**Hand-over after the visit: automatic tool changing for a 150 kg handling robot**

The customer builds robot cells for car parts. Each robot has to swap grippers without a fitter, about 300 times a day. They want a pneumatic tool changer: one half stays on the robot, each gripper carries the other half, and air locks the two. We expect to sell 800 sets a year.

**Must fit**
- Robot and tools: ISO 9409-1-125-6-M10 on both outer faces.
- Eight air lines for the gripper: G3/8 threads, 6 bar, at least 6 mm clear bore.
- Nineteen switched signals, 24 V and 2.5 A each, through the shell-14, 19-way MIL-DTL-26482 connectors on their cables.

**Must do**
- Carry a 150 kg tool. The joint must stay closed under a steady 500 Nm tilting moment at 5.5 bar, their plant pressure.
- Survive an emergency stop: 2,000 Nm tilting or 2,000 Nm twisting.
- Keep the tool on if the air fails.
- Pull the tool home when the robot stops 2 mm too high, and accept 1 mm sideways error.
- Repeat within 0.05 mm at the joint, with the halves up to 15 K apart in temperature.
- Tell the control "locked" and "unlocked", and never report "locked" without a tool.

**Limits**
- 100 mm between robot face and tool face; 210 x 270 mm in plan, without hoses and mating cable plugs.
- 7.5 kg for both halves.
- Tools wait face up in open stands, among dust and coolant splash.
- Seals and locating parts on the robot half must be changeable with hand tools, on the robot.

The control shuts the gripper's air lines before each change.

This is a premium product: reliability sells it, and price comes second. The maker is a precision machining shop. It can pay for small moulds only, and all wiring is done by hand at a bench.

The designer's answer:

## What the joint has to resist

The halves meet on a ring of about 53.5 mm outer radius, so tilting pivots there.

- **Steady tilt:** 500 Nm / 0.0535 m, plus 1,470 N of hanging tool, makes 10,800 N of clamping to keep the tool from tipping. Keeping the whole edge closed takes about 500 Nm / 0.02 m + 1,470 N = 26,500 N, which this design doesn't reach.
- **Emergency tilt:** 2,000 Nm puts about 8.5 kN on the most loaded of six locking points. Parts are sized for 2,350 Nm.
- **Twist:** 2,000 Nm / 0.143 m = 14 kN on each of two pins, set 143 mm apart.
- **Air failure:** the lock must hold with no pressure and no help from friction.

## Getting 10,800 N out of 5.5 bar

| Choice | Option | Outcome |
|---|---|---|
| Clamping | Piston pulls directly | Needs a 158 mm bore; the robot's screws are on 125 mm. Out |
| | Piston, cam and balls | Tapers multiply the thrust. Chosen |
| Bore | 63 mm | 1,714 N x 4.9 = 8,400 N. Too weak |
| | 80 mm | 2,765 N x 4.9 = 13,500 N. Chosen |
| Holding without air | 4° taper that grips by friction | Needs friction above 0.07, which grease may not leave. Out |
| | Cylindrical band on the cam, plus spring | Balls cannot push the cam along a cylinder. Chosen |
| Signals | Contacts in the plate's face | The ring outside the lock is 34 mm wide and full of pins, ports and screws; a sealed contact field needs all of it. Out |
| | Boxes on a side flat | Chosen |
| Bodies | Steel | Two discs of this outline, even half hollowed, weigh 8.6 kg. Out |
| | 7075 aluminium with steel inserts | Chosen |

The factor 4.9 is an estimate at a friction of 0.08, still to be tested. Without friction it is 1/(tan 7.5° x tan 40°) = 9.1.

## Cam, balls and race

Six 15 mm balls sit in a cage of 76 mm that enters a race bored 76.4 mm. With the piston raised 14 mm the balls span 74 mm and pass the race. As the cam descends, three zones act in turn:

1. A 30° taper throws the balls out under the race's lip and lifts the tool across the gap.
2. A 53.8 mm band passes them.
3. A 7.5° taper wedges them into the hollow raceway, where they span 84 mm.

The balls meet the race with 2.9 mm of stroke left. That is 0.38 mm of radius for give, tolerance and wear.

If air fails, a load can push the cam back only as far as the band. The balls are then 0.08 mm further in and the tool hangs about 0.07 mm loose. The spring keeps the cam there.

The clamping force closes through cage, balls and race. The aluminium carries the outside loads, through twelve M6 screws in the cage and six in the race; the cage's screws also hold the piston's 2,765 N. At 2,000 Nm the worst race screw sees about 7.7 kN; tightening to 14 Nm gives it roughly 11.7 kN.

The cam's top land runs in a ground bore in the cage with 0.04 mm play. Side load from the balls goes there and not into the rod.

## Finding the same place every time

The cage centres the halves to 0.2 mm as it enters the race; two 12 mm pins then fix the place. Their 5.5 mm tips enter bushing mouths of 14.4 mm. Fitted play is 0.015 mm. At 14 kN, acting 4.85 mm from the collar, a pin bends at about 400 MPa. The 0.6 mm fillet at the collar roughly doubles that, against a yield strength of some 1,900 MPa for hardened 440C.

With 15 K between the plates the pin spacing shifts by 143 x 23e-6 x 15 = 0.05 mm. One bushing is therefore oblong by 0.1 mm each way along the line of the pins, and still locates across it.

The two pins are equal and opposite, so alone they would let a tool enter half a turn wrong. An 8 mm coding pin therefore stands 22 mm out of the master's face and enters a 12 mm hole in the tool plate. A reversed tool has no hole there and stops 22 - 1.5 = 20.5 mm short of home; from 18.4 mm on, the balls miss the race. A screw in the M5 thread of its tip, tightened against a sleeve over the pin, draws it out.

## Knowing that a tool is really there

Without a tool, the piston runs on until its hub stops on the cage. With one, it stops about 2 mm higher. The lock sensor looks at a 2.5 mm land on the piston's rim, with a neck above it, so it should see steel only from about 0.8 to 3.2 mm of stroke. A second sensor sees the piston's crown near the top. The piston seal sweeps between the sensor holes and crosses none in use.

## Air and signals across the gap

Each air line ends in a rubber bushing whose cone is squeezed 0.5 mm into a conical seat. The drillings open behind a fitting's 12 mm stud, which leaves some 37 mm² free; a 6 mm bore is 28 mm².

Nineteen spring probes meet fixed contacts and give by 1.2 mm. A V-ring seals round them. The tool's box has a well with drain slots, because it waits face up. Each wire has 75 mm free, so a connector can stand 45 mm off its seat for soldering; the slack coils in a room milled behind the block.

## Pieces and how they are made

| Pieces | Material | Process | What it asks |
|---|---|---|---|
| Master and tool bodies | 7075-T6, hard anodised | Turned from bar, milled, ported on an indexer; cylinder honed | Flat seats for fittings on the round side |
| Cage, cam, race | 440C | Turned, drilled or milled, hardened, ground | Cam profile ground in one holding |
| Pins, steel bushings | 440C | Turned, hardened, ground | Lead-in chamfers |
| Piston | 420 stainless, magnetic for the sensors | Turned, rod ground | Rod and rim in one chucking |
| Lock spring | Spring steel | Coiled | Closed ends |
| Contact housings, cord clamp | 6061-T6, anodised | Milled from bar | Bore wide enough for an undercutting tool |
| Contact blocks | PBT-GF30 V0 | Injection moulded | Draft, even walls, small mould |
| Port bushings | NBR | Compression moulded | Parting line off the sealing cone |

Drilling each type of block would mean 15,200 contact holes a year, so two small moulds are worth having. The bodies stay machined, since large tools are ruled out.

Balls, screws, coding pin, O-rings, V-ring, sensors with plugs, probes, contacts and connectors are bought.

## Putting it together

1. Screw the alignment pins into the master body and press in the coding pin. Fit spring, piston and cage with their seals.
2. Load the balls from inside the cage, then screw the cam to the rod.
3. Push in the port bushings. Set the sensors, plug them in and clamp their cords.
4. Press the bushings into the tool body, the oblong one aligned from the round one, and screw in the race.
5. Solder the looms to the blocks at the bench, lead them through the housings, solder the connectors, close up and screw the boxes on.

## Against the brief

| Target | Verdict |
|---|---|
| ISO faces, G3/8 ports, connectors | Met: six M10 on 125 mm with 80 mm pilot and 10 mm dowel; eight G3/8 per half; shell 14, 19-way |
| 150 kg tool, 500 Nm with the joint closed | Weight met, 1,470 N against 13,500 N. Tips at (13,500 - 1,470) N x 0.0535 m = 644 Nm by estimate, but as an evenly clamped ring one edge eases off from about 12,030 N x 0.02 m = 240 Nm. Missed by that sum: the contact ring or the clamping must grow, sized with the real stiffness of the parts, then be tested |
| 2,000 Nm tilt | Open: cam and race must change first, see below; then to be tested |
| 2,000 Nm twist | Pins at about 800 MPa in the fillet; to be tested |
| Tool stays on without air | By geometry, 0.07 mm loose; to be tested |
| 2 mm height error | Lift estimated at 2,390 N across 2.5 mm, against 1,470 N; to be tested |
| 1 mm sideways | Met: 3 mm at the cage's chamfer, more at the pins |
| 0.05 mm repeat, 15 K | 0.04 mm at the centre: 0.015 mm play plus 0.025 mm from heat; missed at the far pin, where heat alone gives 0.05 mm. Closer pins would not cure that, as the plate beyond them grows all the same, so the buyer must say whether the centre is what counts |
| Eight lines, 6 mm bore, 6 bar | Bore met in area, 37 mm² with 12 mm studs; pressure to be tested |
| 19 signals at 2.5 A | Wires and contacts rated 3 A; to be tested |
| Lock signals | Missed in motion: without a tool the lock signal blinks as the piston passes, see below; at rest, to be tested |
| Height 100 mm | Met: 90.5 mm |
| Plan 210 x 270 mm | Met: 187 x about 230 mm, over the connectors and sensor plugs |
| Mass 7.5 kg | Met: under 7 kg |
| Dust and splash, 300 changes a day | To be tested |
| Service on the robot | Met for port rubbers (by hand), cylinder seals (cage off from the front), V-ring (stretched off its block), sensor O-rings (sensors screwed out) and the contact block's O-ring (with the block drawn out on its wires, the 25 mm ring stretches by (30 - 25) / 25 = 20% over the 30 mm shoulder); not shown for the alignment pins, whose 3 mm key must break the threadlocker but bears only about 7 Nm, less than a medium grade holds on M10, so their collars need holes for a pin spanner; to be tested for the coding pin, which a screw and sleeve must draw out and a hammer drive in anew; missed for the connector gasket alone, which needs wires unsoldered; the wired signal box is therefore sold as a spare part and changed whole by its four screws, though it costs more than a gasket |
| Price | Not costed |

Besides the joint that eases open below 500 Nm, there are three things I don't accept:

- **A lock signal that blinks without a tool.** Before release a tool-presence sensor must be added in series with the lock sensor, at the cost of one more cord. The master has a slot 4 mm deep for it and the tool plate a seat for its target, but the model still lacks the sensor. A type that fits the slot and sees its target across the 1.5 mm gap, its fastening and the way of its cord to the robot have to be worked out.
- **Ball marks.** Locked contact pressures are estimated at 3.9 GPa on the race and 5.0 GPa on the cam; bearing practice stops at 4.2. The cam will take shallow marks, and so will the race after an emergency stop. The spare stroke takes these up, but for how many changes isn't known. The cam needs a lengthwise hollow for each ball and a key against turning, and the race a closer hollow than its 15 mm radius.
- **Emergency tilt with little friction.** The balls could push the cam back with about 3,250 N against 2,765 N of air. It then rests on the band and the tool is briefly loose. A 5.5° cam taper would cut the push to 3,250 x tan 5.5° / tan 7.5° = 2,380 N; stroke and ball pressures must be reckoned anew for it.

One trade-off I accept:

- **No check valves.** The lines must be shut off before release, as the brief allows.

design.py (build123d, millimetres) builds the pieces and their assembly, and ends with product, the parts list, where each made piece names the folder of its shop programs. Its other words: bodies: what moves as one, the first standing still; joins: how the copies of a body hold; joints: a tree, each at 0 in the pose drawn; after: joints that move first; stops: copies that meet at the end of a range; followers: pushed along until they touch; springs: their two ends; order: each copy with the way it comes from, and how far; show: about six seconds of the product at work; stands: false if it is held, hung or bolted down; mounted: what a wall, door or bench holds; hosted: borne by the machine named in part_of; bends: pressed aside as the other moves; part_of: the larger machine; yearly: how many are made in a year; spec: the ratings, loads, sizes and flows of such a product; turn: leaves its place by turning; harnesses: wires and cables with their ends, holds and runs, cut to length. Part 1 of 2:

FILE: design.py
"""Pneumatic robot tool changer for 150 kg: master plate, tool plate and their signal modules."""
from math import cos, pi, radians, sin, sqrt, tan

from build123d import *


# Heights on either plate count from its mating face.
BODY_D, FLAT_Y, EDGE = 187, 75, 0.5
MASTER_H, TOOL_H = 53, 36
FLANGE_PROUD, RACE_PROUD = 1, 0.5
GAP = FLANGE_PROUD + RACE_PROUD  # between the bodies when coupled
LIFT, TILT = 100, 47

# Tapped holes: diameter, pitch, tap drill, thread depth, drill depth
G38 = (16.66, 1.337, 15, 13, 17.5)  # ISO 228 G3/8
G18 = (9.73, 0.907, 8.8, 9, 12)  # ISO 228 G1/8
SENSOR_TAP = (5, 0.5, 4.5, 18.5, 17.4)  # through
PIN_TAP = (10, 1.5, 8.5, 15.5, 19)
MOUNT_TAP = (10, 1.5, 8.5, 16, 19)
CAGE_TAP = (6, 1, 5, 17.5, 20.5)
ROD_TAP = (6, 1, 5, 18.5, 21.5)
FLAT_TAP = (4, 0.7, 3.3, 9.5, 11.5)
SPARE_TAP = (4, 0.7, 3.3, 6.5, 7.6)  # ends short of the seats of pin and bushing
CLAMP_TAP = (4, 0.7, 3.3, 7.5, 8.6)  # ends short of the pin's seat
CONNECTOR_TAP = (2.5, 0.45, 2.05, 6.5, 8)

# Robot and tool faces, ISO 9409-1-125-6-M10
MOUNT_R, MOUNT_ANGLES = 62.5, range(30, 360, 60)
MOUNT_HOLE_D, MOUNT_SINK_D, MOUNT_SINK, WINDOW_W = 11, 18, 25, 10
PILOT_D, PILOT_H, PILOT_CHAMFER = 80, 5, 1
DOWEL_D, DOWEL_DEPTH, DOWEL_AT = 10, 12, (-MOUNT_R, 0)
PLAY = 0.03  # of locating fits, taken off the shaft
FLOOR_R, ROOT_R, ROOT_CHAMFER = 0.5, 0.6, 0.7  # inside corners, and what clears them
M6_D, M6_CLEAR, M6_SINK_D, M6_SINK = 6, 6.6, 11, 6.5

# Air passages
AIR_ANGLES = [180 + 19 * k for k in range(-2, 3)] + [-45, -27, 27]
AIR_R, AIR_D, SEAT_D = 80.5, 8, 17
# The drillings open behind a fitting's stud: set inward in the master, slanted from the seat in the tool plate
MASTER_AIR_R, AIR_STEP_Z, AIR_SLANT, AIR_SLANT_DEPTH = 78, 11, 25, 11
THROAT_Z = (AIR_D - SEAT_D) / 2
SPOT_D, SPOT_R = 23.5, 92
MASTER_PORT_Z, TOOL_PORT_Z = 29.5, -18
RUBBER_D, RUBBER_DEPTH, RUBBER_TIGHT = 14, 6, 0.5
RUBBER_RIM_D, RUBBER_RIM_H, RUBBER_EDGE = 18, 1.2, 0.8
NOSE_D, NOSE_H, NOSE_CONE = 13, 5.5, 1.5  # the cone matches the seat, which squeezes it by 0.5
DRIVE_X, LOCK_Z, UNLOCK_Z, DRIVE_D = 16, 44, 16, 5  # lock and unlock ports in the rear flat

# Cylinder and piston
BORE_D, ROOF_Z, STROKE = 80, 47, 14
SEAL_STEP_D, SEAL_STEP_H, LEAD_IN = 86, 1.5, (0.5, 1.5)
RELIEF_D, RELIEF_Z = BORE_D + 2 * LEAD_IN[0], 21  # lets the piston seal go in past the cross holes
PISTON_D, PISTON_Z, PISTON_H, PISTON_EDGE = BORE_D - 0.4, 15, 15.5, 0.2  # only its seal touches the bore
TARGET_LAND, NECK_D, NECK_W = 2.5, 75, 3.8  # the lock sensor sees the land, and nothing over the neck
PISTON_GROOVE_D, PISTON_GROOVE_W, PISTON_SEAL_Z = 74.8, 4, 24.5
ROD_BORE_D, ROD_D, HUB_D, STOP_RING_D, CUP_D, CUP_Z = 20, 19.9, 30, 72, 68, 21.5
ROD_GROOVE_D, ROD_GROOVE_W = 23.3, 2.7
SPRING_D, SPRING_WIRE, SPRING_POCKET_D, SPRING_Z, SPRING_TOP = 32, 2.8, 33, 20, 55

# Ball cage
FLANGE_D, FLANGE_TOP = 108, 10
CAGE_D, CAGE_BORE_D, CAGE_END, CAGE_CHAMFER = 76, 57.5, -25, 2
CAGE_MOUTH_D, CAGE_MOUTH_H = 66, 3.5
GUIDE_D, GUIDE_Z, GUIDE_LEAD, GUIDE_PLAY = 55, -12, 3, 0.04  # the ground bore that takes the cam's side load
WEB_D, WEB_Z, WEB_TOP = 79.5, 8, 14
CAGE_SCREW_R, CAGE_SCREW_ANGLES = 49, range(0, 360, 30)
CAGE_JACK_D, CAGE_JACK_ANGLES = 5, (165, 255, 345)  # M5 jacking threads
BALL_D, BALL_Z, BALL_ANGLES = 15, -13, range(30, 360, 60)
BALL_HOLE_D, LIP_D, LIP_R = BALL_D + 0.15, 14.7, 36.9  # a lip at the mouth keeps each ball in
BALL_HOLE_Z = BALL_Z + (BALL_HOLE_D - BALL_D) / 2  # a loaded ball lies on the floor of its hole
LIP_STOP_R = LIP_R - sqrt((BALL_D / 2) ** 2 - (LIP_D / 2 + BALL_Z - BALL_HOLE_Z) ** 2)

# Cam at the end of its stroke: round nose, lifting taper, fail-safe band, locking taper, guide land
CAM_D, CAM_END, CAM_TOP, CAM_BLEND = GUIDE_D - GUIDE_PLAY, -21.5, -6.5, 1.5  # on its stop, lower than with a tool
BAND_D, BAND_Z, BAND_TOP, LIFT_ANGLE, CAM_ANGLE = 53.8, -17.8, -16, 30, 7.5
CAM_END_D = BAND_D - 2 * (BAND_Z - CAM_END) * tan(radians(LIFT_ANGLE))
CAM_FACE_R = CAM_END_D / 2 - CAM_BLEND * tan(radians(45 - LIFT_ANGLE / 2))
TAPER_TOP = BAND_TOP + (CAM_D - BAND_D) / 2 / tan(radians(CAM_ANGLE))
DISH_D, DISH_FLOOR_D, DISH_Z = 46, 35, -12
SQUARE, SQUARE_Z, CAM_SINK_D, CAM_SEAT_Z = 13, -14.5, 10.5, -9.5
VENT_D, VENT_AT = 3, (0, -14)  # of the room behind the cam
SPIGOT_D, SPIGOT_H, SOCKET_DEPTH = 12, 3, 3.5
SPARE = 2.9  # stroke left when the balls meet the race, for their give under load, tolerance and wear
BALL_R = BAND_D / 2 + (BALL_Z - BAND_TOP) * tan(radians(CAM_ANGLE)) + BALL_D / 2 / cos(radians(CAM_ANGLE))
LOCKED_R = BALL_R - SPARE * tan(radians(CAM_ANGLE))
RETRACTED_R = CAM_FACE_R + sqrt((CAM_BLEND + BALL_D / 2) ** 2 - (CAM_END + CAM_BLEND + STROKE - BALL_Z) ** 2)

# Race: the locked balls touch the hollow raceway under its lip, at RACE_ANGLE from the axis
RACE_D, RACE_BORE_D, RACE_Z = 119, 76.4, -14.5
RACE_BEVEL, BALL_RELIEF = (0.8, 1.4), 3
RACE_ANGLE, RACEWAY_R, RACE_LIP_R = 40, 15, 0.5
RACEWAY_AT = (LOCKED_R - (RACEWAY_R - BALL_D / 2) * sin(radians(RACE_ANGLE)),
              GAP + BALL_Z - (RACEWAY_R - BALL_D / 2) * cos(radians(RACE_ANGLE)))
RACE_SCREW_R, RACE_SCREW_ANGLES = 52, range(50, 360, 60)
RACE_SCREW_Z = -25
RACE_JACK_D, RACE_JACK_ANGLES = 8, (148, 260, 332)  # M8 jacking threads

# Alignment pins and bushings
PIN_R, PIN_ANGLES = 71.5, (54, 234)
PIN_D, PIN_LAND_Z, PIN_TAPER_D, PIN_TAPER_Z, PIN_TIP_D, PIN_TIP_Z = 12, -9, 8.5, -25.5, 5.5, -28
PIN_KEY, PIN_KEY_DEPTH, PIN_PILOT_D, PIN_PILOT_DEPTH = 3, 4.5, 3.1, 6  # a hex key in the tip screws the pin in and out
COLLAR_D, COLLAR_Z, COLLAR_TOP = 19.5, -1, 2
COLLAR_SINK_D, SHANK_D, SHANK_TOP, PIN_HOLE_DEPTH = 20, 16, 26, 27
STUD_RELIEF_D, STUD_RELIEF_W, STUD_CHAMFER, PIN_TOP = 7.7, 3, 1, 40
SHANK_PLAY, BUSH_TIGHT, PIN_PLAY = 0.01, 0.025, 0.025  # pressing a bushing in takes 0.01 of the pin's play
BUSH_HEAD_D, BUSH_SINK_D, BUSH_MOUTH = 20.7, 21, 1.2
BUSH_D, BUSH_H, BUSH_HEAD_H, BUSH_SEAT_DEPTH = 16, 18, 2.5, 19
BUSH_OBLONG = 0.2  # the second bore is longer along the line of the pins, for pitch error and heat
PIN_CLEAR_D = 15  # lets a drift reach the end of the bushing
# Coding pin: it stops a tool that is half a turn wrong where the balls miss the race
CODE_AT, CODE_D, CODE_TIGHT, CODE_TIP_Z, CODE_TOP, CODE_HOLE_D = (-41.5, 55), 8, 0.02, -22, 13, 12
CODE_TAP = (5, 0.8, 4.2, 8, 12)  # a screw in its tip draws it out

# Flats, pockets and spare holes
SPARE_X, MASTER_SPARE_Z, TOOL_SPARE_Z = 43, (10.5, 20.5, 37, 49), (-7.5, -25.5)
MASTER_STEPS = ((91, 16), (86.5, 40))  # flats on the right side: x, lower edge
TOOL_STEP = (90, -22)  # x, upper edge
NOTCH_X, NOTCH_Y, NOTCH_Z, NOTCH_R = (15, 39), -44, 37, 5.5  # cable way behind the module
SLOT_PATH, SLOT_W, SLOT_DEPTH = ((60, 2), (74, 2), (84, 8), (98, 8)), 10, 4  # for a presence sensor's lead
SLOT_HEAD_R = 2
MARK_AT, MARK_D, MARK_DEPTH = (-12, -67), 3, 3
TARGET_AT, TARGET_D, TARGET_DEPTH = (67, 2), 9, 8  # seat for that sensor's target

# Lock and unlock sensors in the rear flat, square to the piston's rim
SENSOR_ANGLE, POCKET_R, POCKET_W, SENSOR_GAP = 109, 57, 15, 0.5
SENSOR_THREAD_L, SENSOR_SEAL_D, SENSOR_SEAL_H = 23, 7.5, 0.75
LOCK_SIGNAL, UNLOCK_SIGNAL = 2, 13.3  # strokes: the middle of the lock signal, the start of the unlock signal
SENSOR_ZS = (PISTON_Z + TARGET_LAND / 2 + LOCK_SIGNAL, PISTON_Z + PISTON_H + UNLOCK_SIGNAL)
# Their angled plugs, IEC 61076-2-104 M8 with three pins, stand in a recess for finger and thumb
SENSOR_L, M8_THREAD, M8_ENGAGED, M8_PIN_R, M8_PIN_ANGLES = 38, (8, 1), 6, 1.7, (90, 180, 270)
PLUG_D, PLUG_NUT_L, PLUG_AXIS, PLUG_REACH, PLUG_TURNS = 11, 10, 11, 22, (-103, -75)
RECESS_R, RECESS_W = 71, 40
# Their cords pass between the lock and unlock ports to a clamp that squeezes them by 0.3, and rise to the robot
CORD_D, CORD_PITCH, CORD_BOW, CORD_END = 4.3, 5.5, 14, (80, 82, 70)
CORD_SPAN, CORD_TAILS, SENSOR_AMPS = 61, (63, 55), 0.1
CLAMP_X, CLAMP_Z, CLAMP_W, CLAMP_L, CLAMP_T, CLAMP_R = 48, (LOCK_Z + UNLOCK_Z) / 2, 12, 32, 6, 2
CLAMP_SCREW_PITCH, GROOVE_D, FLARE_D, FLARE_OUT = 20, 4, 6, 1.8

# Signal modules; their own origin lies on the front flat
MODULE_W, MODULE_DEPTH, EAR_W, EAR_T = 40, 43, 61, 4
MASTER_MODULE_Z, MASTER_EAR_Z, TOOL_MODULE_Z = (7, 45), 1, (-33.5, 0)
MODULE_SCREW_X, MASTER_SCREW_Z, TOOL_SCREW_Z = 25, (7.5, 25.5), (-5.5, -23.5)
M4_CLEAR, M4_SINK_D = 4.5, 9
BLOCK_Y, WELL_D, WELL_DEPTH = -20, 34, 7.5
DRAIN_W, DRAIN_DEPTH = 3, 6.5  # slots from the well to both sides
CAVITY_D, CAVITY_FLOOR, BLOCK_SEAL_D, BLOCK_SEAL_H = 26, 3, 28, 2
ROOM_W, ROOM_L, ROOM_R, ROOM_Y, ROOM_NECK = 34, 31, 13, -18, 8  # the cavity widens behind the block for the wires' loop
# A screw seats in the back of each housing; its tip stands in a hole of the block, and keys and holds it
KEY_HOLE_D, KEY_HEIGHT, KEY_SINK_D, KEY_SINK = 2.6, 4.3, 5, 3
BLOCK_D, BLOCK_NOSE_D, BLOCK_SHOULDER_Z, BLOCK_FACE_Z = 30, 24, -0.5, -4.5
TOOL_BLOCK_D, TOOL_BLOCK_TOP = 33.6, -5  # the face that the V-ring seals on
BLOCK_SPIGOT_D, BLOCK_SPIGOT_H, BLOCK_HOLLOW_D, WIRE_STEP, DRAFT = 25.7, 7.2, 21.6, 2.5, 1
MASTER_PLATE, TOOL_PLATE = 5.7, 4.2
CONTACT_PITCH, CONTACT_D, CONTACT_TIP_D, CONTACT_TIP_Z = 4.5, 2.2, 1.5, -0.8
PROBE_WELL_D, CONTACT_COLLAR_D, CONTACT_COLLAR_H, CONTACT_KNURL_D = 3, 2.8, 0.5, 2.22  # knurls of 2.4 at their mean size
PROBE_Z, PLUNGER_Z, PROBE_TRAVEL, PROBE_L, CONTACT_TAIL = -1, -3.5, 2, 10, 7  # the live tips lie 1 inside their wells
# MIL-DTL-26482 shell 14 box-mount receptacle
CONNECTOR_W, CONNECTOR_T, CONNECTOR_HOLES, CONNECTOR_EDGE = 28.6, 1.6, 23, 14
BARREL_D, BARREL_L, INSERT_D = 22.2, 13, 17.5
CONNECTOR_BORE_D, CONNECTOR_REAR_D, CONNECTOR_REAR, WIRE_WAY_D, WIRE_MOUTH_D = 21.5, 20.9, 8, 17, 18.5
GASKET_T, GASKET_FITTED = 0.8, 0.65
MASTER_CONNECTOR_Z = MASTER_MODULE_Z[1] - CONNECTOR_EDGE
TOOL_CONNECTOR_Z = TOOL_MODULE_Z[0] + CONNECTOR_EDGE
MASTER_KEY_Z = MASTER_MODULE_Z[0] + KEY_HEIGHT
TOOL_KEY_Z = -WELL_DEPTH - KEY_HEIGHT
MASTER_ROOM_Z = (MASTER_MODULE_Z[0] + ROOM_NECK, MASTER_MODULE_Z[1] - CAVITY_FLOOR)
TOOL_ROOM_Z = (TOOL_MODULE_Z[0] + CAVITY_FLOOR, -WELL_DEPTH - ROOM_NECK)

# Module looms: each wire is soldered into a cup at both ends, under a shrink sleeve
WIRE, WIRE_D, SIGNAL_AMPS = "AWG22 PTFE", 1.15, 3
LETTERS = "BAMCPNLDRVUKESTJFGH"  # the pin of insert 14-19 that each of CONTACTS is wired to
COLOURS = "black brown red orange yellow green blue violet grey white".split()  # from pin A on
COLOURS += [f"white-{stripe}" for stripe in COLOURS[:-1]]
CUP_BORE_D, CUP_L, SLEEVE_WALL, SLEEVE_LAP = 1.1, 2.5, 0.25, 2
LOOM_L = 75  # lets the connector stand 45 off its seat for soldering; the slack lies in one turn round the room
LOOP = [(-3, -1), (-10, 5), (-5, 14), (6, 13), (9, 5), (3, -3)]
MASTER_LOOP_Z, TOOL_LOOP_Z = (20, 26, 30, 33, 33, 31), (-24, -27, -27, -24, -21, -20)
MASTER_CUP_Z, TOOL_CUP_Z, CONNECTOR_CUP_Z = PROBE_Z + PROBE_L, TOOL_BLOCK_TOP - CONTACT_TAIL, -CONNECTOR_REAR - CUP_L

UP = (Align.CENTER, Align.CENTER, Align.MIN)
DOWN = (Align.CENTER, Align.CENTER, Align.MAX)


def ring(r, angles):
    return [(r * cos(radians(a)), r * sin(radians(a))) for a in angles]


def pairs(x, heights):
    return [(side * x, z) for side in (-1, 1) for z in heights]


def from_above(points, z):
    return Locations(*[Pos(x, y, z) for x, y in points])


def from_below(points, z):
    return Locations(*[Pos(x, y, z) * Rot(X=180) for x, y in points])


def from_front(points, y):
    return Locations(*[Pos(x, y, z) * Rot(X=90) for x, z in points])


def from_behind(points, y):
    return Locations(*[Pos(x, y, z) * Rot(X=-90) for x, z in points])


def from_outside(r, angles, z):
    return Locations(*[Rot(Z=a) * Pos(r, 0, z) * Rot(Y=90) for a in angles])


def drill(d, depth):
    Cylinder(d / 2, depth, align=DOWN, mode=Mode.SUBTRACT)


def tap(size):
    d, _, core, thread_depth, drill_depth = size
    drill(core, drill_depth)
    drill(d, thread_depth)


def turned(*profile):
    """A solid of revolution about Z, from corners (diameter, z) or (diameter, z, fillet radius)."""
    with BuildPart() as solid:
        with BuildSketch(Plane.XZ) as section:
            Polygon(*[(d / 2, z) for d, z, *_ in profile], align=None)
            for d, z, radius in [corner for corner in profile if corner[2:]]:
                fillet(section.vertices().sort_by_distance((d / 2, z))[0], radius)
        revolve(axis=Axis.Z)
    return solid.part


def drafted(height):
    """What a moulded diameter changes by over this height."""
    return 2 * height * tan(radians(DRAFT))


CONTACTS = [(CONTACT_PITCH * (k - (4 - abs(row)) / 2), CONTACT_PITCH * row * sin(radians(60)))
            for row in range(-2, 3) for k in range(5 - abs(row))]
CONNECTOR_SCREWS = pairs(CONNECTOR_HOLES / 2, (-CONNECTOR_HOLES / 2, CONNECTOR_HOLES / 2))
SENSOR_SEATS = [Rot(Z=SENSOR_ANGLE) * Pos(POCKET_R, 0, z) * Rot(Y=90) for z in SENSOR_ZS]
CLAMP_SCREWS = [(0, side * CLAMP_SCREW_PITCH / 2) for side in (-1, 1)]
GROOVES = [CORD_PITCH / 2, -CORD_PITCH / 2]
FLARES = pairs(CLAMP_W / 2 + FLARE_OUT, GROOVES)
THROATS = [Rot(Z=a) * Pos(AIR_R, 0, THROAT_Z) * Rot(Y=AIR_SLANT) for a in AIR_ANGLES]


def plate(bottom, top):
    """The disc with two flats that both bodies start from."""
    with BuildPart() as disc:
        with BuildSketch(Plane.XY.offset(bottom)):
            Circle(BODY_D / 2)
            Rectangle(2 * BODY_D, 2 * FLAT_Y, mode=Mode.INTERSECT)
        extrude(amount=top - bottom)
        chamfer(disc.faces().filter_by(Plane.XY).edges(), EDGE)
    return disc.part


def cylinder_profile():
    """Flange recess, seal step, relief, bore and spring pocket of the master body."""
    step = FLANGE_TOP + SEAL_STEP_H
    return [(FLANGE_D + 2 * EDGE, 0), (FLANGE_D, LEAD_IN[1]), (FLANGE_D, FLANGE_TOP), (SEAL_STEP_D, FLANGE_TOP),
            (SEAL_STEP_D, step), (RELIEF_D, step), (RELIEF_D, RELIEF_Z), (BORE_D, RELIEF_Z + LEAD_IN[1]), (BORE_D, ROOF_Z),
            (SPRING_POCKET_D, ROOF_Z), (SPRING_POCKET_D, SPRING_TOP)]


def make_master_body():
    with BuildPart() as body:
        add(plate(0, MASTER_H))
        with Locations((0, 0, MASTER_H)):
            Cylinder((PILOT_D - PLAY) / 2, PILOT_H, align=UP)
        chamfer(body.edges().sort_by(Axis.Z)[-1], PILOT_CHAMFER)
        add(turned((0, 0), *cylinder_profile(), (0, SPRING_TOP)), mode=Mode.SUBTRACT)
        # Robot screws and dowel, cage screws, pins
        with from_below(ring(MOUNT_R, MOUNT_ANGLES), 0):
            drill(MOUNT_HOLE_D, MASTER_H)
            drill(MOUNT_SINK_D, MOUNT_SINK)
        with PolarLocations(FLANGE_D / 2, len(MOUNT_ANGLES), MOUNT_ANGLES[0]):  # the counterbores open into the recess
            Box(WINDOW_W, WINDOW_W, FLANGE_TOP, align=UP, mode=Mode.SUBTRACT)
        with from_above([DOWEL_AT], MASTER_H):
            drill(DOWEL_D, DOWEL_DEPTH)
        with from_below(ring(CAGE_SCREW_R, CAGE_SCREW_ANGLES), FLANGE_TOP):
            tap(CAGE_TAP)
        with from_below(ring(PIN_R, PIN_ANGLES), 0):
            drill(COLLAR_SINK_D, COLLAR_TOP)
        with from_below(ring(PIN_R, PIN_ANGLES), COLLAR_TOP):
            CounterSinkHole(SHANK_D / 2, SHANK_D / 2 + ROOT_CHAMFER, PIN_HOLE_DEPTH - COLLAR_TOP, 90)
        with from_below(ring(PIN_R, PIN_ANGLES), PIN_HOLE_DEPTH):
            tap(PIN_TAP)
        with from_below([CODE_AT], 0):
            drill(CODE_D - CODE_TIGHT, CODE_TOP)
        with from_below([MARK_AT], 0):
            drill(MARK_D, MARK_DEPTH)
        # Air
        with from_outside(BODY_D / 2, AIR_ANGLES, MASTER_PORT_Z):
            drill(SPOT_D, BODY_D / 2 - SPOT_R)
        with from_outside(SPOT_R, AIR_ANGLES, MASTER_PORT_Z):
            tap(G38)
        with from_below(ring(AIR_R, AIR_ANGLES), 0):
            drill(RUBBER_D, RUBBER_DEPTH)
            drill(AIR_D, AIR_STEP_Z)
        with from_below(ring(MASTER_AIR_R, AIR_ANGLES), 0):
            drill(AIR_D, MASTER_PORT_Z)
        with from_behind([(DRIVE_X, LOCK_Z), (DRIVE_X, UNLOCK_Z)], FLAT_Y):
            tap(G18)
            drill(DRIVE_D, BORE_D / 2)
        # Module flat and cable way
        with from_front(pairs(MODULE_SCREW_X, MASTER_SCREW_Z), -FLAT_Y):
            tap(FLAT_TAP)
        with from_front(pairs(SPARE_X, MASTER_SPARE_Z), -FLAT_Y):
            tap(SPARE_TAP)
        with BuildSketch(Plane.XY.offset(NOTCH_Z)):
            with Locations((NOTCH_X[0], NOTCH_Y)):
                RectangleRounded(NOTCH_X[1] - NOTCH_X[0], FLAT_Y, NOTCH_R, align=(Align.MIN, Align.MAX))
        extrude(amount=MASTER_H, mode=Mode.SUBTRACT)
        # Side flats, sensor pocket, plug recess, holes for the cord clamp, and slot
        with Locations(*[(x, 0, z) for x, z in MASTER_STEPS]):
            Box(BODY_D, BODY_D, MASTER_H, align=(Align.MIN, Align.CENTER, Align.MIN), mode=Mode.SUBTRACT)
        with BuildSketch(Plane.YZ.rotated((0, 0, SENSOR_ANGLE)).offset(POCKET_R)):
            with Locations((0, sum(SENSOR_ZS) / 2)):
                SlotCenterToCenter(SENSOR_ZS[1] - SENSOR_ZS[0], POCKET_W, rotation=90)
        extrude(amount=BODY_D / 2, mode=Mode.SUBTRACT)
        with BuildSketch(Plane.YZ.rotated((0, 0, SENSOR_ANGLE)).offset(RECESS_R)):
            with Locations((0, sum(SENSOR_ZS) / 2)):
                RectangleRounded(RECESS_W, SENSOR_ZS[1] - SENSOR_ZS[0] + POCKET_W, POCKET_W / 2)
        extrude(amount=BODY_D / 2, mode=Mode.SUBTRACT)
        with from_behind([(CLAMP_X, CLAMP_Z + z) for _, z in CLAMP_SCREWS], FLAT_Y):
            tap(CLAMP_TAP)
        with Locations(*SENSOR_SEATS):
            tap(SENSOR_TAP)
            drill(SENSOR_SEAL_D, SENSOR_SEAL_H)
        with BuildSketch():
            with BuildLine():
                Polyline(*SLOT_PATH[1:])
                offset(amount=SLOT_W / 2)
            make_face()
            with Locations(SLOT_PATH[0]):
                RectangleRounded(SLOT_PATH[1][0] - SLOT_PATH[0][0] + SLOT_HEAD_R, SLOT_W, SLOT_HEAD_R,
                                 align=(Align.MIN, Align.CENTER))
        extrude(amount=SLOT_DEPTH, dir=(0, 0, 1), mode=Mode.SUBTRACT)
    return body.part


def make_tool_body():
    with BuildPart() as body:
        add(plate(-TOOL_H, 0))
        add(turned((0, 0), (RACE_D, 0), (RACE_D, RACE_Z), (PILOT_D + 2 * BALL_RELIEF, RACE_Z),
                   (PILOT_D, RACE_Z - BALL_RELIEF), (PILOT_D, EDGE - TOOL_H), (PILOT_D + 2 * EDGE, -TOOL_H),
                   (0, -TOOL_H)), mode=Mode.SUBTRACT)
        # Tool screws and dowel, race screws, bushings
        with from_below(ring(MOUNT_R, MOUNT_ANGLES), -TOOL_H):
            tap(MOUNT_TAP)
        with from_below([DOWEL_AT], -TOOL_H):
            drill(DOWEL_D, DOWEL_DEPTH)
        with from_below(ring(RACE_SCREW_R, RACE_SCREW_ANGLES), -TOOL_H):
            drill(M6_CLEAR, TOOL_H)
            drill(M6_SINK_D, TOOL_H + RACE_SCREW_Z)
        with from_above(ring(PIN_R, PIN_ANGLES), 0):
            drill(PIN_CLEAR_D, TOOL_H)
            drill(BUSH_SINK_D, BUSH_HEAD_H)
        with from_above(ring(PIN_R, PIN_ANGLES), -BUSH_HEAD_H):
            CounterSinkHole(BUSH_D / 2, BUSH_D / 2 + ROOT_CHAMFER, BUSH_SEAT_DEPTH - BUSH_HEAD_H, 90)
        with from_above([CODE_AT], 0):  # through, which leaves dirt 15.5 of room between pin and gripper
            drill(CODE_HOLE_D, TOOL_H)
        with from_above([TARGET_AT], 0):
            drill(TARGET_D, TARGET_DEPTH)
        # Air
        with from_outside(BODY_D / 2, AIR_ANGLES, TOOL_PORT_Z):
            drill(SPOT_D, BODY_D / 2 - SPOT_R)
        with from_outside(SPOT_R, AIR_ANGLES, TOOL_PORT_Z):
            tap(G38)
        with from_above(ring(AIR_R, AIR_ANGLES), 0):
            Cone(0, SEAT_D / 2, SEAT_D / 2, align=DOWN, mode=Mode.SUBTRACT)
        with Locations(*THROATS):
            Hole(AIR_D / 2, AIR_SLANT_DEPTH)
        # Module flat and side step
        with from_front(pairs(MODULE_SCREW_X, TOOL_SCREW_Z), -FLAT_Y):
            tap(FLAT_TAP)
        with from_front(pairs(SPARE_X, TOOL_SPARE_Z), -FLAT_Y):
            tap(SPARE_TAP)
        with Locations((TOOL_STEP[0], 0, TOOL_STEP[1])):
            Box(BODY_D, BODY_D, TOOL_H, align=(Align.MIN, Align.CENTER, Align.MAX), mode=Mode.SUBTRACT)
    return body.part


ROD_SEAL_Z = (WEB_Z + WEB_TOP) / 2
CAGE_MOUTH = [(CAGE_MOUTH_D, CAGE_END), (CAGE_BORE_D, CAGE_END + CAGE_MOUTH_H), (CAGE_BORE_D, GUIDE_Z - GUIDE_LEAD)]


def make_ball_cage():
    rim = FLANGE_D - PLAY
    with BuildPart() as cage:
        add(turned(*CAGE_MOUTH[::-1], (CAGE_D - 2 * CAGE_CHAMFER, CAGE_END), (CAGE_D, CAGE_END + CAGE_CHAMFER),
                   (CAGE_D, -FLANGE_PROUD, ROOT_R), (rim - 2 * EDGE, -FLANGE_PROUD), (rim, EDGE - FLANGE_PROUD),
                   (rim, FLANGE_TOP - EDGE), (rim - 2 * EDGE, FLANGE_TOP), (WEB_D, FLANGE_TOP, ROOT_R), (WEB_D, WEB_TOP),
                   (ROD_BORE_D + 2 * EDGE, WEB_TOP), (ROD_BORE_D, WEB_TOP - EDGE), (ROD_BORE_D, WEB_Z),
                   (GUIDE_D, WEB_Z, ROOT_R), (GUIDE_D, GUIDE_Z)))
        with Locations((0, 0, ROD_SEAL_Z)):
            Cylinder(ROD_GROOVE_D / 2, ROD_GROOVE_W, mode=Mode.SUBTRACT)
        with from_outside(CAGE_D / 2, BALL_ANGLES, BALL_HOLE_Z):
            drill(LIP_D, BALL_D)
        with from_outside(LIP_R, BALL_ANGLES, BALL_HOLE_Z):
            drill(BALL_HOLE_D, BALL_D)
        with from_below(ring(CAGE_SCREW_R, CAGE_SCREW_ANGLES), -FLANGE_PROUD):
            drill(M6_CLEAR, FLANGE_TOP + FLANGE_PROUD)
        with BuildPart(mode=Mode.SUBTRACT) as seats:  # for the screw heads, open to the rim
            with BuildSketch(Plane.XY.offset(-FLANGE_PROUD)):
                with PolarLocations(FLANGE_D / 2, len(CAGE_SCREW_ANGLES)):
                    SlotCenterToCenter(FLANGE_D - 2 * CAGE_SCREW_R, M6_SINK_D)
            extrude(amount=M6_SINK)
            fillet(seats.edges().group_by(Axis.Z)[-1], FLOOR_R)
        with from_below(ring(CAGE_SCREW_R, CAGE_JACK_ANGLES), -FLANGE_PROUD):
            drill(CAGE_JACK_D, FLANGE_TOP + FLANGE_PROUD)
    return cage.part


CAM_PROFILE = [(CAM_END_D, CAM_END, CAM_BLEND), (BAND_D, BAND_Z, CAM_BLEND), (BAND_D, BAND_TOP), (CAM_D, TAPER_TOP),
               (CAM_D, CAM_TOP - 2 * EDGE), (CAM_D - 2 * EDGE, CAM_TOP)]


def make_cam():
    top = CAM_TOP + SPIGOT_H
    with BuildPart() as cam:
        add(turned((0, DISH_Z), (DISH_FLOOR_D, DISH_Z), (DISH_FLOOR_D, SQUARE_Z), (DISH_D, CAM_END), *CAM_PROFILE,
                   (SPIGOT_D - PLAY, CAM_TOP, ROOT_R), (SPIGOT_D - PLAY, top), (0, top)))
        with Locations((0, 0, SQUARE_Z)):
            Box(SQUARE, SQUARE, DISH_Z - SQUARE_Z, align=UP)
        fillet(cam.edges().filter_by_position(Axis.Z, DISH_Z - 0.01, DISH_Z + 0.01), FLOOR_R)
        with from_below([(0, 0)], SQUARE_Z):
            drill(M6_CLEAR, top - SQUARE_Z)
            drill(CAM_SINK_D, CAM_SEAT_Z - SQUARE_Z)
        with from_below([VENT_AT], DISH_Z):
            drill(VENT_D, CAM_TOP - DISH_Z)
    return cam.part


ROD_PROFILE = [(ROD_D - 2 * LEAD_IN[0], CAM_TOP), (ROD_D, CAM_TOP + LEAD_IN[1]), (ROD_D, WEB_TOP, ROOT_R)]


def make_piston():
    crown, top, neck = PISTON_Z + PISTON_H, ROOF_Z - STROKE, PISTON_Z + TARGET_LAND
    low, high = PISTON_SEAL_Z - PISTON_GROOVE_W / 2, PISTON_SEAL_Z + PISTON_GROOVE_W / 2
    with BuildPart() as piston:
        add(turned((0, CAM_TOP), *ROD_PROFILE, (HUB_D, WEB_TOP), (HUB_D, PISTON_Z),
                   (PISTON_D - 2 * PISTON_EDGE, PISTON_Z), (PISTON_D, PISTON_Z + PISTON_EDGE),
                   (PISTON_D, neck), (NECK_D, neck), (NECK_D, neck + NECK_W), (PISTON_D, neck + NECK_W),
                   (PISTON_D, low), (PISTON_GROOVE_D, low), (PISTON_GROOVE_D, high), (PISTON_D, high),
                   (PISTON_D, crown - PISTON_EDGE), (PISTON_D - 2 * PISTON_EDGE, crown), (STOP_RING_D, crown),
                   (STOP_RING_D, top), (0, top)))
        with from_above([(0, 0)], top):
            drill(CUP_D, top - CUP_Z)
            drill(SPRING_POCKET_D, top - SPRING_Z)
        with from_below([(0, 0)], CAM_TOP):
            CounterSinkHole(SPIGOT_D / 2, SPIGOT_D / 2 + ROOT_CHAMFER, SOCKET_DEPTH, 90)
            tap(ROD_TAP)
    return piston.part


def make_lock_spring():
    with BuildPart() as spring:
        Cylinder(SPRING_D / 2, SPRING_TOP - SPRING_Z, align=UP)
        Hole(SPRING_D / 2 - SPRING_WIRE)
    return spring.part


RACE_ENTRY = [(RACE_BORE_D, RACE_PROUD - RACE_BEVEL[1]), (RACE_BORE_D + 2 * RACE_BEVEL[0], RACE_PROUD)]


def make_race():
    outer = RACE_D - PLAY
    with BuildPart() as race:
        add(turned((RACE_BORE_D, RACE_Z), *RACE_ENTRY, (outer - 2 * EDGE, RACE_PROUD), (outer, RACE_PROUD - EDGE),
                   (outer, RACE_Z + EDGE), (outer - 2 * EDGE, RACE_Z)))
        with Locations((0, 0, RACEWAY_AT[1])):
            Torus(RACEWAY_AT[0], RACEWAY_R, mode=Mode.SUBTRACT)
        bore_edges = race.edges().filter_by(GeomType.CIRCLE).filter_by(lambda edge: abs(2 * edge.radius - RACE_BORE_D) < 0.01)
        fillet(bore_edges.sort_by(Axis.Z)[0], RACE_LIP_R)
        with from_above(ring(RACE_SCREW_R, RACE_SCREW_ANGLES), RACE_PROUD):
            Hole(M6_D / 2)
        with from_above(ring(RACE_SCREW_R, RACE_JACK_ANGLES), RACE_PROUD):
            Hole(RACE_JACK_D / 2)
    return race.part


PIN_NOSE = [(PIN_TIP_D, PIN_TIP_Z), (PIN_TAPER_D, PIN_TAPER_Z), (PIN_D - PIN_PLAY, PIN_LAND_Z),
            (PIN_D - PIN_PLAY, COLLAR_Z, ROOT_R)]
PIN_SHANK = [(SHANK_D - SHANK_PLAY, COLLAR_TOP, ROOT_R), (SHANK_D - SHANK_PLAY, SHANK_TOP - LEAD_IN[1]),
             (SHANK_D - 2 * LEAD_IN[0], SHANK_TOP)]
PIN_STUD = [(PIN_TAP[0], PIN_TOP - STUD_CHAMFER), (PIN_TAP[0] - 2 * STUD_CHAMFER, PIN_TOP)]


def make_alignment_pin():
    thread = SHANK_TOP + STUD_RELIEF_W
    with BuildPart() as pin:
        add(turned((0, PIN_TIP_Z), *PIN_NOSE, (COLLAR_D, COLLAR_Z), (COLLAR_D, COLLAR_TOP), *PIN_SHANK,
                   (STUD_RELIEF_D, SHANK_TOP), (STUD_RELIEF_D, thread), (PIN_TAP[0], thread), *PIN_STUD, (0, PIN_TOP)))
        with from_below([(0, 0)], PIN_TIP_Z):
            drill(PIN_PILOT_D, PIN_PILOT_DEPTH)
        with BuildSketch(Plane.XY.offset(PIN_TIP_Z)):
            RegularPolygon(PIN_KEY / 2, 6, major_radius=False)
        extrude(amount=PIN_KEY_DEPTH, mode=Mode.SUBTRACT)
    return pin.part


BUSH_OUTSIDE = [(BUSH_D - 2 * LEAD_IN[0], -BUSH_H), (BUSH_D + BUSH_TIGHT, LEAD_IN[1] - BUSH_H),
                (BUSH_D + BUSH_TIGHT, -BUSH_HEAD_H, ROOT_R)]


def make_alignment_bushing():
    with BuildPart() as bushing:
        add(turned((0, -BUSH_H), *BUSH_OUTSIDE, (BUSH_HEAD_D, -BUSH_HEAD_H), (BUSH_HEAD_D, 0), (0, 0)))
        CounterSinkHole(PIN_D / 2, PIN_D / 2 + BUSH_MOUTH, counter_sink_angle=90)
    return bushing.part


def make_oblong_bushing():
    with BuildPart() as bushing:
        add(make_alignment_bushing())
        with BuildSketch():
            SlotCenterToCenter(BUSH_OBLONG, PIN_D)
        extrude(amount=-BUSH_H, mode=Mode.SUBTRACT)
    return bushing.part


def make_port_bushing():
    shank = RUBBER_D + RUBBER_TIGHT
    with BuildPart() as bushing:
        add(turned((0, -NOSE_H), (NOSE_D - 2 * NOSE_CONE, -NOSE_H), (NOSE_D, NOSE_CONE - NOSE_H),
                   (NOSE_D, -RUBBER_RIM_H), (RUBBER_RIM_D, -RUBBER_EDGE), (RUBBER_RIM_D, 0), (shank, 0),
                   (shank, RUBBER_DEPTH - RUBBER_EDGE), (shank - 2 * RUBBER_EDGE, RUBBER_DEPTH), (0, RUBBER_DEPTH)))
        Hole(AIR_D / 2)
    return bushing.part


def make_cord_clamp():
    flare = turned((0, -CLAMP_T), (FLARE_D, -CLAMP_T), (FLARE_D, FLARE_D / 2, FLARE_D / 2), (0, FLARE_D / 2))
    with BuildPart() as clamp:
        with BuildSketch():
            RectangleRounded(CLAMP_W, CLAMP_L, CLAMP_R)
        extrude(amount=CLAMP_T)
        with BuildSketch(Plane.YZ):
            with Locations(*[(y, 0) for y in GROOVES]):
                SlotCenterToCenter(GROOVE_D, GROOVE_D, rotation=90)
        extrude(amount=CLAMP_W, both=True, mode=Mode.SUBTRACT)
        with from_above(FLARES, GROOVE_D / 2):  # the grooves' mouths are eased for the jackets
            add(flare, mode=Mode.SUBTRACT)
        with from_above(CLAMP_SCREWS, CLAMP_T):
            CounterSinkHole(M4_CLEAR / 2, M4_SINK_D / 2, CLAMP_T, 90)
    return clamp.part


def housing(heights, ear_z, screw_heights, connector_z, key_z, room_z):
    """What both module housings share: block, ears, connector seat, key screw and wiring room."""
    bottom, top = heights
    behind = (Align.CENTER, Align.MAX, Align.MAX)
    with BuildPart() as box:
        with Locations((0, 0, top)):
            Box(MODULE_W, MODULE_DEPTH, top - bottom, align=behind)
            Box(EAR_W, EAR_T, top - ear_z, align=behind)
        with from_front(pairs(MODULE_SCREW_X, screw_heights), -EAR_T):
            CounterSinkHole(M4_CLEAR / 2, M4_SINK_D / 2, EAR_T, 90)
        with from_front([(0, connector_z)], -MODULE_DEPTH):
            drill(CONNECTOR_BORE_D, CONNECTOR_REAR)
            with Locations((0, 0, -CONNECTOR_REAR)):
                CounterSinkHole(WIRE_WAY_D / 2, WIRE_MOUTH_D / 2, MODULE_DEPTH + BLOCK_Y - CONNECTOR_REAR, 90)
            with Locations(*CONNECTOR_SCREWS):
                tap(CONNECTOR_TAP)
        with from_behind([(0, key_z)], 0):
            drill(KEY_SINK_D, KEY_SINK)
            drill(CONNECTOR_TAP[0], -BLOCK_Y)
        with BuildSketch(Plane.XY.offset(room_z[0])):
            with Locations((0, ROOM_Y)):
                RectangleRounded(ROOM_W, ROOM_L, ROOM_R)
        extrude(amount=room_z[1] - room_z[0], mode=Mode.SUBTRACT)
    return box.part


def make_master_housing():
    bottom, top = MASTER_MODULE_Z
    with BuildPart() as box:
        add(housing(MASTER_MODULE_Z, MASTER_EAR_Z, MASTER_SCREW_Z, MASTER_CONNECTOR_Z, MASTER_KEY_Z, MASTER_ROOM_Z))
        with from_below([(0, BLOCK_Y)], bottom):
            drill(BLOCK_SEAL_D, BLOCK_SEAL_H)
            drill(CAVITY_D, top - bottom - CAVITY_FLOOR)
    return box.part


def make_tool_housing():
    bottom, top = TOOL_MODULE_Z
    with BuildPart() as box:
        add(housing(TOOL_MODULE_Z, bottom, TOOL_SCREW_Z, TOOL_CONNECTOR_Z, TOOL_KEY_Z, TOOL_ROOM_Z))
        with from_above([(0, BLOCK_Y)], top):
            drill(CAVITY_D, top - bottom - CAVITY_FLOOR)
            drill(WELL_D, WELL_DEPTH)
            drill(BLOCK_SEAL_D, WELL_DEPTH + BLOCK_SEAL_H)
            Box(MODULE_W, DRAIN_W, DRAIN_DEPTH, align=DOWN, mode=Mode.SUBTRACT)
    return box.part


def make_master_block():
    seat, floor = MASTER_MODULE_Z[0], BLOCK_FACE_Z + MASTER_PLATE
    end = seat + BLOCK_SPIGOT_H
    with BuildPart() as block:
        add(turned((0, BLOCK_FACE_Z), (BLOCK_NOSE_D, BLOCK_FACE_Z),
                   (BLOCK_NOSE_D + drafted(BLOCK_SHOULDER_Z - BLOCK_FACE_Z), BLOCK_SHOULDER_Z),
                   (BLOCK_D - drafted(seat - BLOCK_SHOULDER_Z), BLOCK_SHOULDER_Z), (BLOCK_D, seat),
                   (BLOCK_SPIGOT_D, seat), (BLOCK_SPIGOT_D - drafted(BLOCK_SPIGOT_H), end),
                   (BLOCK_HOLLOW_D + drafted(end - floor), end), (BLOCK_HOLLOW_D, floor, FLOOR_R), (0, floor)))
        with from_above(CONTACTS, floor):
            drill(CONTACT_D, MASTER_PLATE)
        with from_below(CONTACTS, BLOCK_FACE_Z):
            drill(PROBE_WELL_D, PROBE_Z - BLOCK_FACE_Z)
        with from_behind([(0, MASTER_KEY_Z)], CAVITY_D / 2):
            drill(KEY_HOLE_D, CAVITY_D / 2)
    return block.part


def make_tool_block():
    seat, floor = -WELL_DEPTH, TOOL_BLOCK_TOP - TOOL_PLATE
    end = seat - BLOCK_SPIGOT_H
    with BuildPart() as block:
        add(turned((0, TOOL_BLOCK_TOP), (TOOL_BLOCK_D - drafted(TOOL_BLOCK_TOP - seat), TOOL_BLOCK_TOP),
                   (TOOL_BLOCK_D, seat), (BLOCK_SPIGOT_D, seat), (BLOCK_SPIGOT_D - drafted(BLOCK_SPIGOT_H), end),
                   (BLOCK_HOLLOW_D + drafted(floor - end), end), (BLOCK_HOLLOW_D, floor, FLOOR_R), (0, floor)))
        with from_above(CONTACTS, TOOL_BLOCK_TOP):
            drill(CONTACT_D, TOOL_PLATE)
        with from_behind([(0, TOOL_KEY_Z)], CAVITY_D / 2):
            drill(KEY_HOLE_D, CAVITY_D / 2)
        with Locations((0, -CAVITY_D / 2, end)):  # way out for the wires
            Box(CAVITY_D, CAVITY_D, WIRE_STEP, align=UP, mode=Mode.SUBTRACT)
    return block.part


# Bought parts, to their catalogue sizes
def socket_screw(profile, key, depth):
    top = profile[-1][1]
    with BuildPart() as screw:
        add(turned((0, profile[0][1]), *profile, (0, top)))
        with BuildSketch(Plane.XY.offset(top)):
            RegularPolygon(key / 2, 6, major_radius=False)
        extrude(amount=-depth, mode=Mode.SUBTRACT)
    return screw.part


def make_cap_screw(d, length):
    head, key = {2.5: (4.5, 2), 6: (10, 5)}[d]
    return socket_screw([(d, -length), (d, 0), (head, 0), (head, 0.9 * d), (0.9 * head, d)], key, 0.55 * d)


def make_module_screw():
    return socket_screw([(4, -12), (4, -2.48), (8.96, 0)], 2.5, 1.8)


def make_sleeve():  # as shrunk on a cup, whose mouth is at z = 0, and on its wire
    inside = [(CONTACT_TIP_D, -CUP_L), (CONTACT_TIP_D, 0), (WIRE_D, 1), (WIRE_D, SLEEVE_LAP)]
    return turned(*inside, *[(d + 2 * SLEEVE_WALL, z) for d, z in inside[::-1]])


def make_o_ring(bore, cord):
    with BuildPart() as seal:
        Torus((bore + cord) / 2, cord / 2)
    return seal.part


def make_coding_pin():
    with BuildPart() as pin:
        add(turned((0, CODE_TIP_Z), (CODE_D - 2 * EDGE, CODE_TIP_Z), (CODE_D, CODE_TIP_Z + EDGE),
                   (CODE_D, CODE_TOP - EDGE), (CODE_D - 2 * EDGE, CODE_TOP), (0, CODE_TOP)))
        with from_below([(0, 0)], CODE_TIP_Z):
            tap(CODE_TAP)
    return pin.part


def make_ball():
    with BuildPart() as ball:
        Sphere(BALL_D / 2)
    return ball.part


def make_v_ring():
    d = BLOCK_NOSE_D - 0.8  # VA-25: bore 22 and 7.5 wide when free, 6 when coupled; drawn near its working shape
    return turned((d, 0), (d + 8, 0), (d + 8, -3), (d + 3, -3.2), (d + 8.5, -5.8), (d + 7.5, -6.4), (d, -4))


def make_sensor():  # its face on z = 0
    with BuildPart() as sensor:
        add(turned((0, 0), (5, 0), (5, SENSOR_THREAD_L), (6.5, SENSOR_THREAD_L), (6.5, 31), (M8_THREAD[0], 31),
                   (M8_THREAD[0], SENSOR_L), (6, SENSOR_L), (6, 32), (0, 32)))
        with from_above(ring(M8_PIN_R, M8_PIN_ANGLES), 32):
            Cylinder(0.5, 5, align=UP)
    return sensor.part


def make_sensor_plug():  # it seats on the sensor at z = 0, and its cord leaves through a gland along X
    front, back = -M8_ENGAGED, PLUG_AXIS + PLUG_D / 2
    neck, gland = front + PLUG_NUT_L, PLUG_REACH - 8
    with BuildPart() as plug:
        add(turned((0, -5.5), (5.8, -5.5), (5.8, 0), (M8_THREAD[0], 0), (M8_THREAD[0], front), (PLUG_D, front),
                   (PLUG_D, neck), (8, neck), (8, neck + 1), (PLUG_D, neck + 1), (PLUG_D, back, 0.8), (0, back)))
        with Locations(Pos(Z=PLUG_AXIS) * Rot(Y=90)):
            add(turned((0, 0), (9, 0), (9, gland), (10, gland), (10, PLUG_REACH, 2), (0, PLUG_REACH)))
        with from_below(ring(M8_PIN_R, M8_PIN_ANGLES), front):
            drill(1, 5.5)
    return plug.part


def make_sensor_nut():
    with BuildPart() as nut:
        with BuildSketch():
            RegularPolygon(4, 6, major_radius=False)
            Circle(2.5, mode=Mode.SUBTRACT)
        extrude(amount=2.5)
    return nut.part


def make_probe_barrel():
    bore, cup, floor = CONTACT_TIP_D + 0.05, PROBE_L - 3, 3 + PROBE_TRAVEL
    return turned((bore, -CONTACT_COLLAR_H), (CONTACT_COLLAR_D, -CONTACT_COLLAR_H), (CONTACT_COLLAR_D, 0),
                  (CONTACT_KNURL_D, 0), (CONTACT_KNURL_D, cup), (CONTACT_TIP_D, cup), (CONTACT_TIP_D, PROBE_L),
                  (CUP_BORE_D, PROBE_L), (CUP_BORE_D, PROBE_L - CUP_L), (0, PROBE_L - CUP_L), (0, floor), (bore, floor))


def make_probe_plunger():
    with BuildPart() as plunger:
        Cylinder(CONTACT_TIP_D / 2, PROBE_Z - PLUNGER_Z + 3, align=UP)
    return plunger.part


def make_fixed_contact():
    tip = CONTACT_TIP_Z - TOOL_BLOCK_TOP
    return turned((0, tip), (0.9, tip), (CONTACT_TIP_D, tip - 0.3), (CONTACT_TIP_D, CONTACT_COLLAR_H),
                  (CONTACT_COLLAR_D, CONTACT_COLLAR_H), (CONTACT_COLLAR_D, 0), (CONTACT_KNURL_D, 0),
                  (CONTACT_KNURL_D, -TOOL_PLATE), (CONTACT_TIP_D, -TOOL_PLATE), (CONTACT_TIP_D, -CONTACT_TAIL),
                  (CUP_BORE_D, -CONTACT_TAIL), (CUP_BORE_D, CUP_L - CONTACT_TAIL), (0, CUP_L - CONTACT_TAIL))


def connector_flange(thickness):
    with BuildPart() as flange:
        with BuildSketch():
            RectangleRounded(CONNECTOR_W, CONNECTOR_W, 2)
            with Locations(*CONNECTOR_SCREWS):
                Circle(1.5, mode=Mode.SUBTRACT)
        extrude(amount=thickness)
    return flange.part


def make_connector_gasket():
    with BuildPart() as gasket:
        add(connector_flange(GASKET_T))
        Hole(BARREL_D / 2)
    return gasket.part


def make_connector_shell():
    with BuildPart() as shell:
        add(connector_flange(CONNECTOR_T))
        Cylinder(BARREL_D / 2, BARREL_L, align=UP)
        Cylinder(CONNECTOR_REAR_D / 2, CONNECTOR_REAR, align=DOWN)
        with from_outside(BARREL_D / 2, (30, 150, 270), BARREL_L - 4):  # bayonet studs
            Cylinder(1, 2.4)
        Hole(INSERT_D / 2)
    return shell.part


CONNECTOR_PINS = [(0.7 * x, 0.7 * y) for x, y in CONTACTS]  # insert 14-19, without the keys of its shell

def connector_insert(front):
    """The insulator, with the solder cups of its size 20 contacts at the back."""
    with BuildPart() as insert:
        with Locations((0, 0, -CONNECTOR_REAR)):
            Cylinder(INSERT_D / 2, CONNECTOR_REAR + front, align=UP)
        with from_below(CONNECTOR_PINS, CONNECTOR_CUP_Z):
            Cylinder(CONTACT_TIP_D / 2, CUP_L, align=DOWN)
            drill(CUP_BORE_D, CUP_L)
    return insert.part


def make_pin_insert():
    with BuildPart() as insert:
        add(connector_insert(BARREL_L - 5))
        with Locations(*CONNECTOR_PINS):
            Cylinder(0.5, BARREL_L - 0.5, align=UP)
    return insert.part


def make_socket_insert():
    with BuildPart() as insert:
        add(connector_insert(BARREL_L))
        with from_above(CONNECTOR_PINS, BARREL_L):
            drill(1.1, 6)
    return insert.part


TOOL = Pos(0, 0, TOOL_H)
MASTER = Pos(0, 0, TOOL_H + LIFT) * Rot(X=-TILT)
TOOL_MODULE, MASTER_MODULE = TOOL * Pos(0, -FLAT_Y), MASTER * Pos(0, -FLAT_Y)
TOOL_BLOCK, MASTER_BLOCK = TOOL_MODULE * Pos(0, BLOCK_Y), MASTER_MODULE * Pos(0, BLOCK_Y)
TOOL_CONNECTOR = TOOL_MODULE * Pos(0, -MODULE_DEPTH - GASKET_FITTED, TOOL_CONNECTOR_Z) * Rot(X=90)
MASTER_CONNECTOR = MASTER_MODULE * Pos(0, -MODULE_DEPTH - GASKET_FITTED, MASTER_CONNECTOR_Z) * Rot(X=90)
FLIP = Rot(X=180)
SENSORS = [MASTER * seat * Pos(Z=PISTON_D / 2 + SENSOR_GAP - POCKET_R) * Rot(Z=turn)
           for seat, turn in zip(SENSOR_SEATS, PLUG_TURNS)]
SENSOR_PLUGS = [place * Pos(Z=SENSOR_L) for place in SENSORS]
CLAMP = MASTER * Pos(CLAMP_X, FLAT_Y, CLAMP_Z) * Rot(X=-90)
# The mouths of the solder cups of block and connector, in the order of CONTACTS; a socket insert mirrors a pin insert
MASTER_CUPS = ([MASTER_BLOCK * Pos(x, y, MASTER_CUP_Z) for x, y in CONTACTS],
               [MASTER_CONNECTOR * Pos(-x, -y, CONNECTOR_CUP_Z) * FLIP for x, y in CONNECTOR_PINS])
TOOL_CUPS = ([TOOL_BLOCK * Pos(x, y, TOOL_CUP_Z) * FLIP for x, y in CONTACTS],
             [TOOL_CONNECTOR * Pos(x, -y, CONNECTOR_CUP_Z) * FLIP for x, y in CONNECTOR_PINS])

if __name__ == "__main__":
    ball, pin, bushing, rubber = make_ball(), make_alignment_pin(), make_alignment_bushing(), make_port_bushing()
    cage_screw, race_screw, connector_screw = make_cap_screw(6, 20), make_cap_screw(6, 25), make_cap_screw(2.5, 8)
    module_screw, key_screw, shell = make_module_screw(), make_cap_screw(2.5, 6), make_connector_shell()
    barrel, plunger, contact = make_probe_barrel(), make_probe_plunger(), make_fixed_contact()
    sensor, sensor_nut, sensor_seal = make_sensor(), make_sensor_nut(), make_o_ring(5, 1)
    block_seal, gasket, sleeve, sensor_plug = make_o_ring(25, 1.5), make_connector_gasket(), make_sleeve(), make_sensor_plug()
    assembly = Compound(children=[
        TOOL * make_tool_body(),  # Tool body
        TOOL * make_race(),  # Race
        *[TOOL * Pos(x, y, RACE_SCREW_Z) * FLIP * race_screw for x, y in ring(RACE_SCREW_R, RACE_SCREW_ANGLES)],  # Race screw
        TOOL * Rot(Z=PIN_ANGLES[0]) * Pos(PIN_R, 0) * bushing,  # Alignment bushing
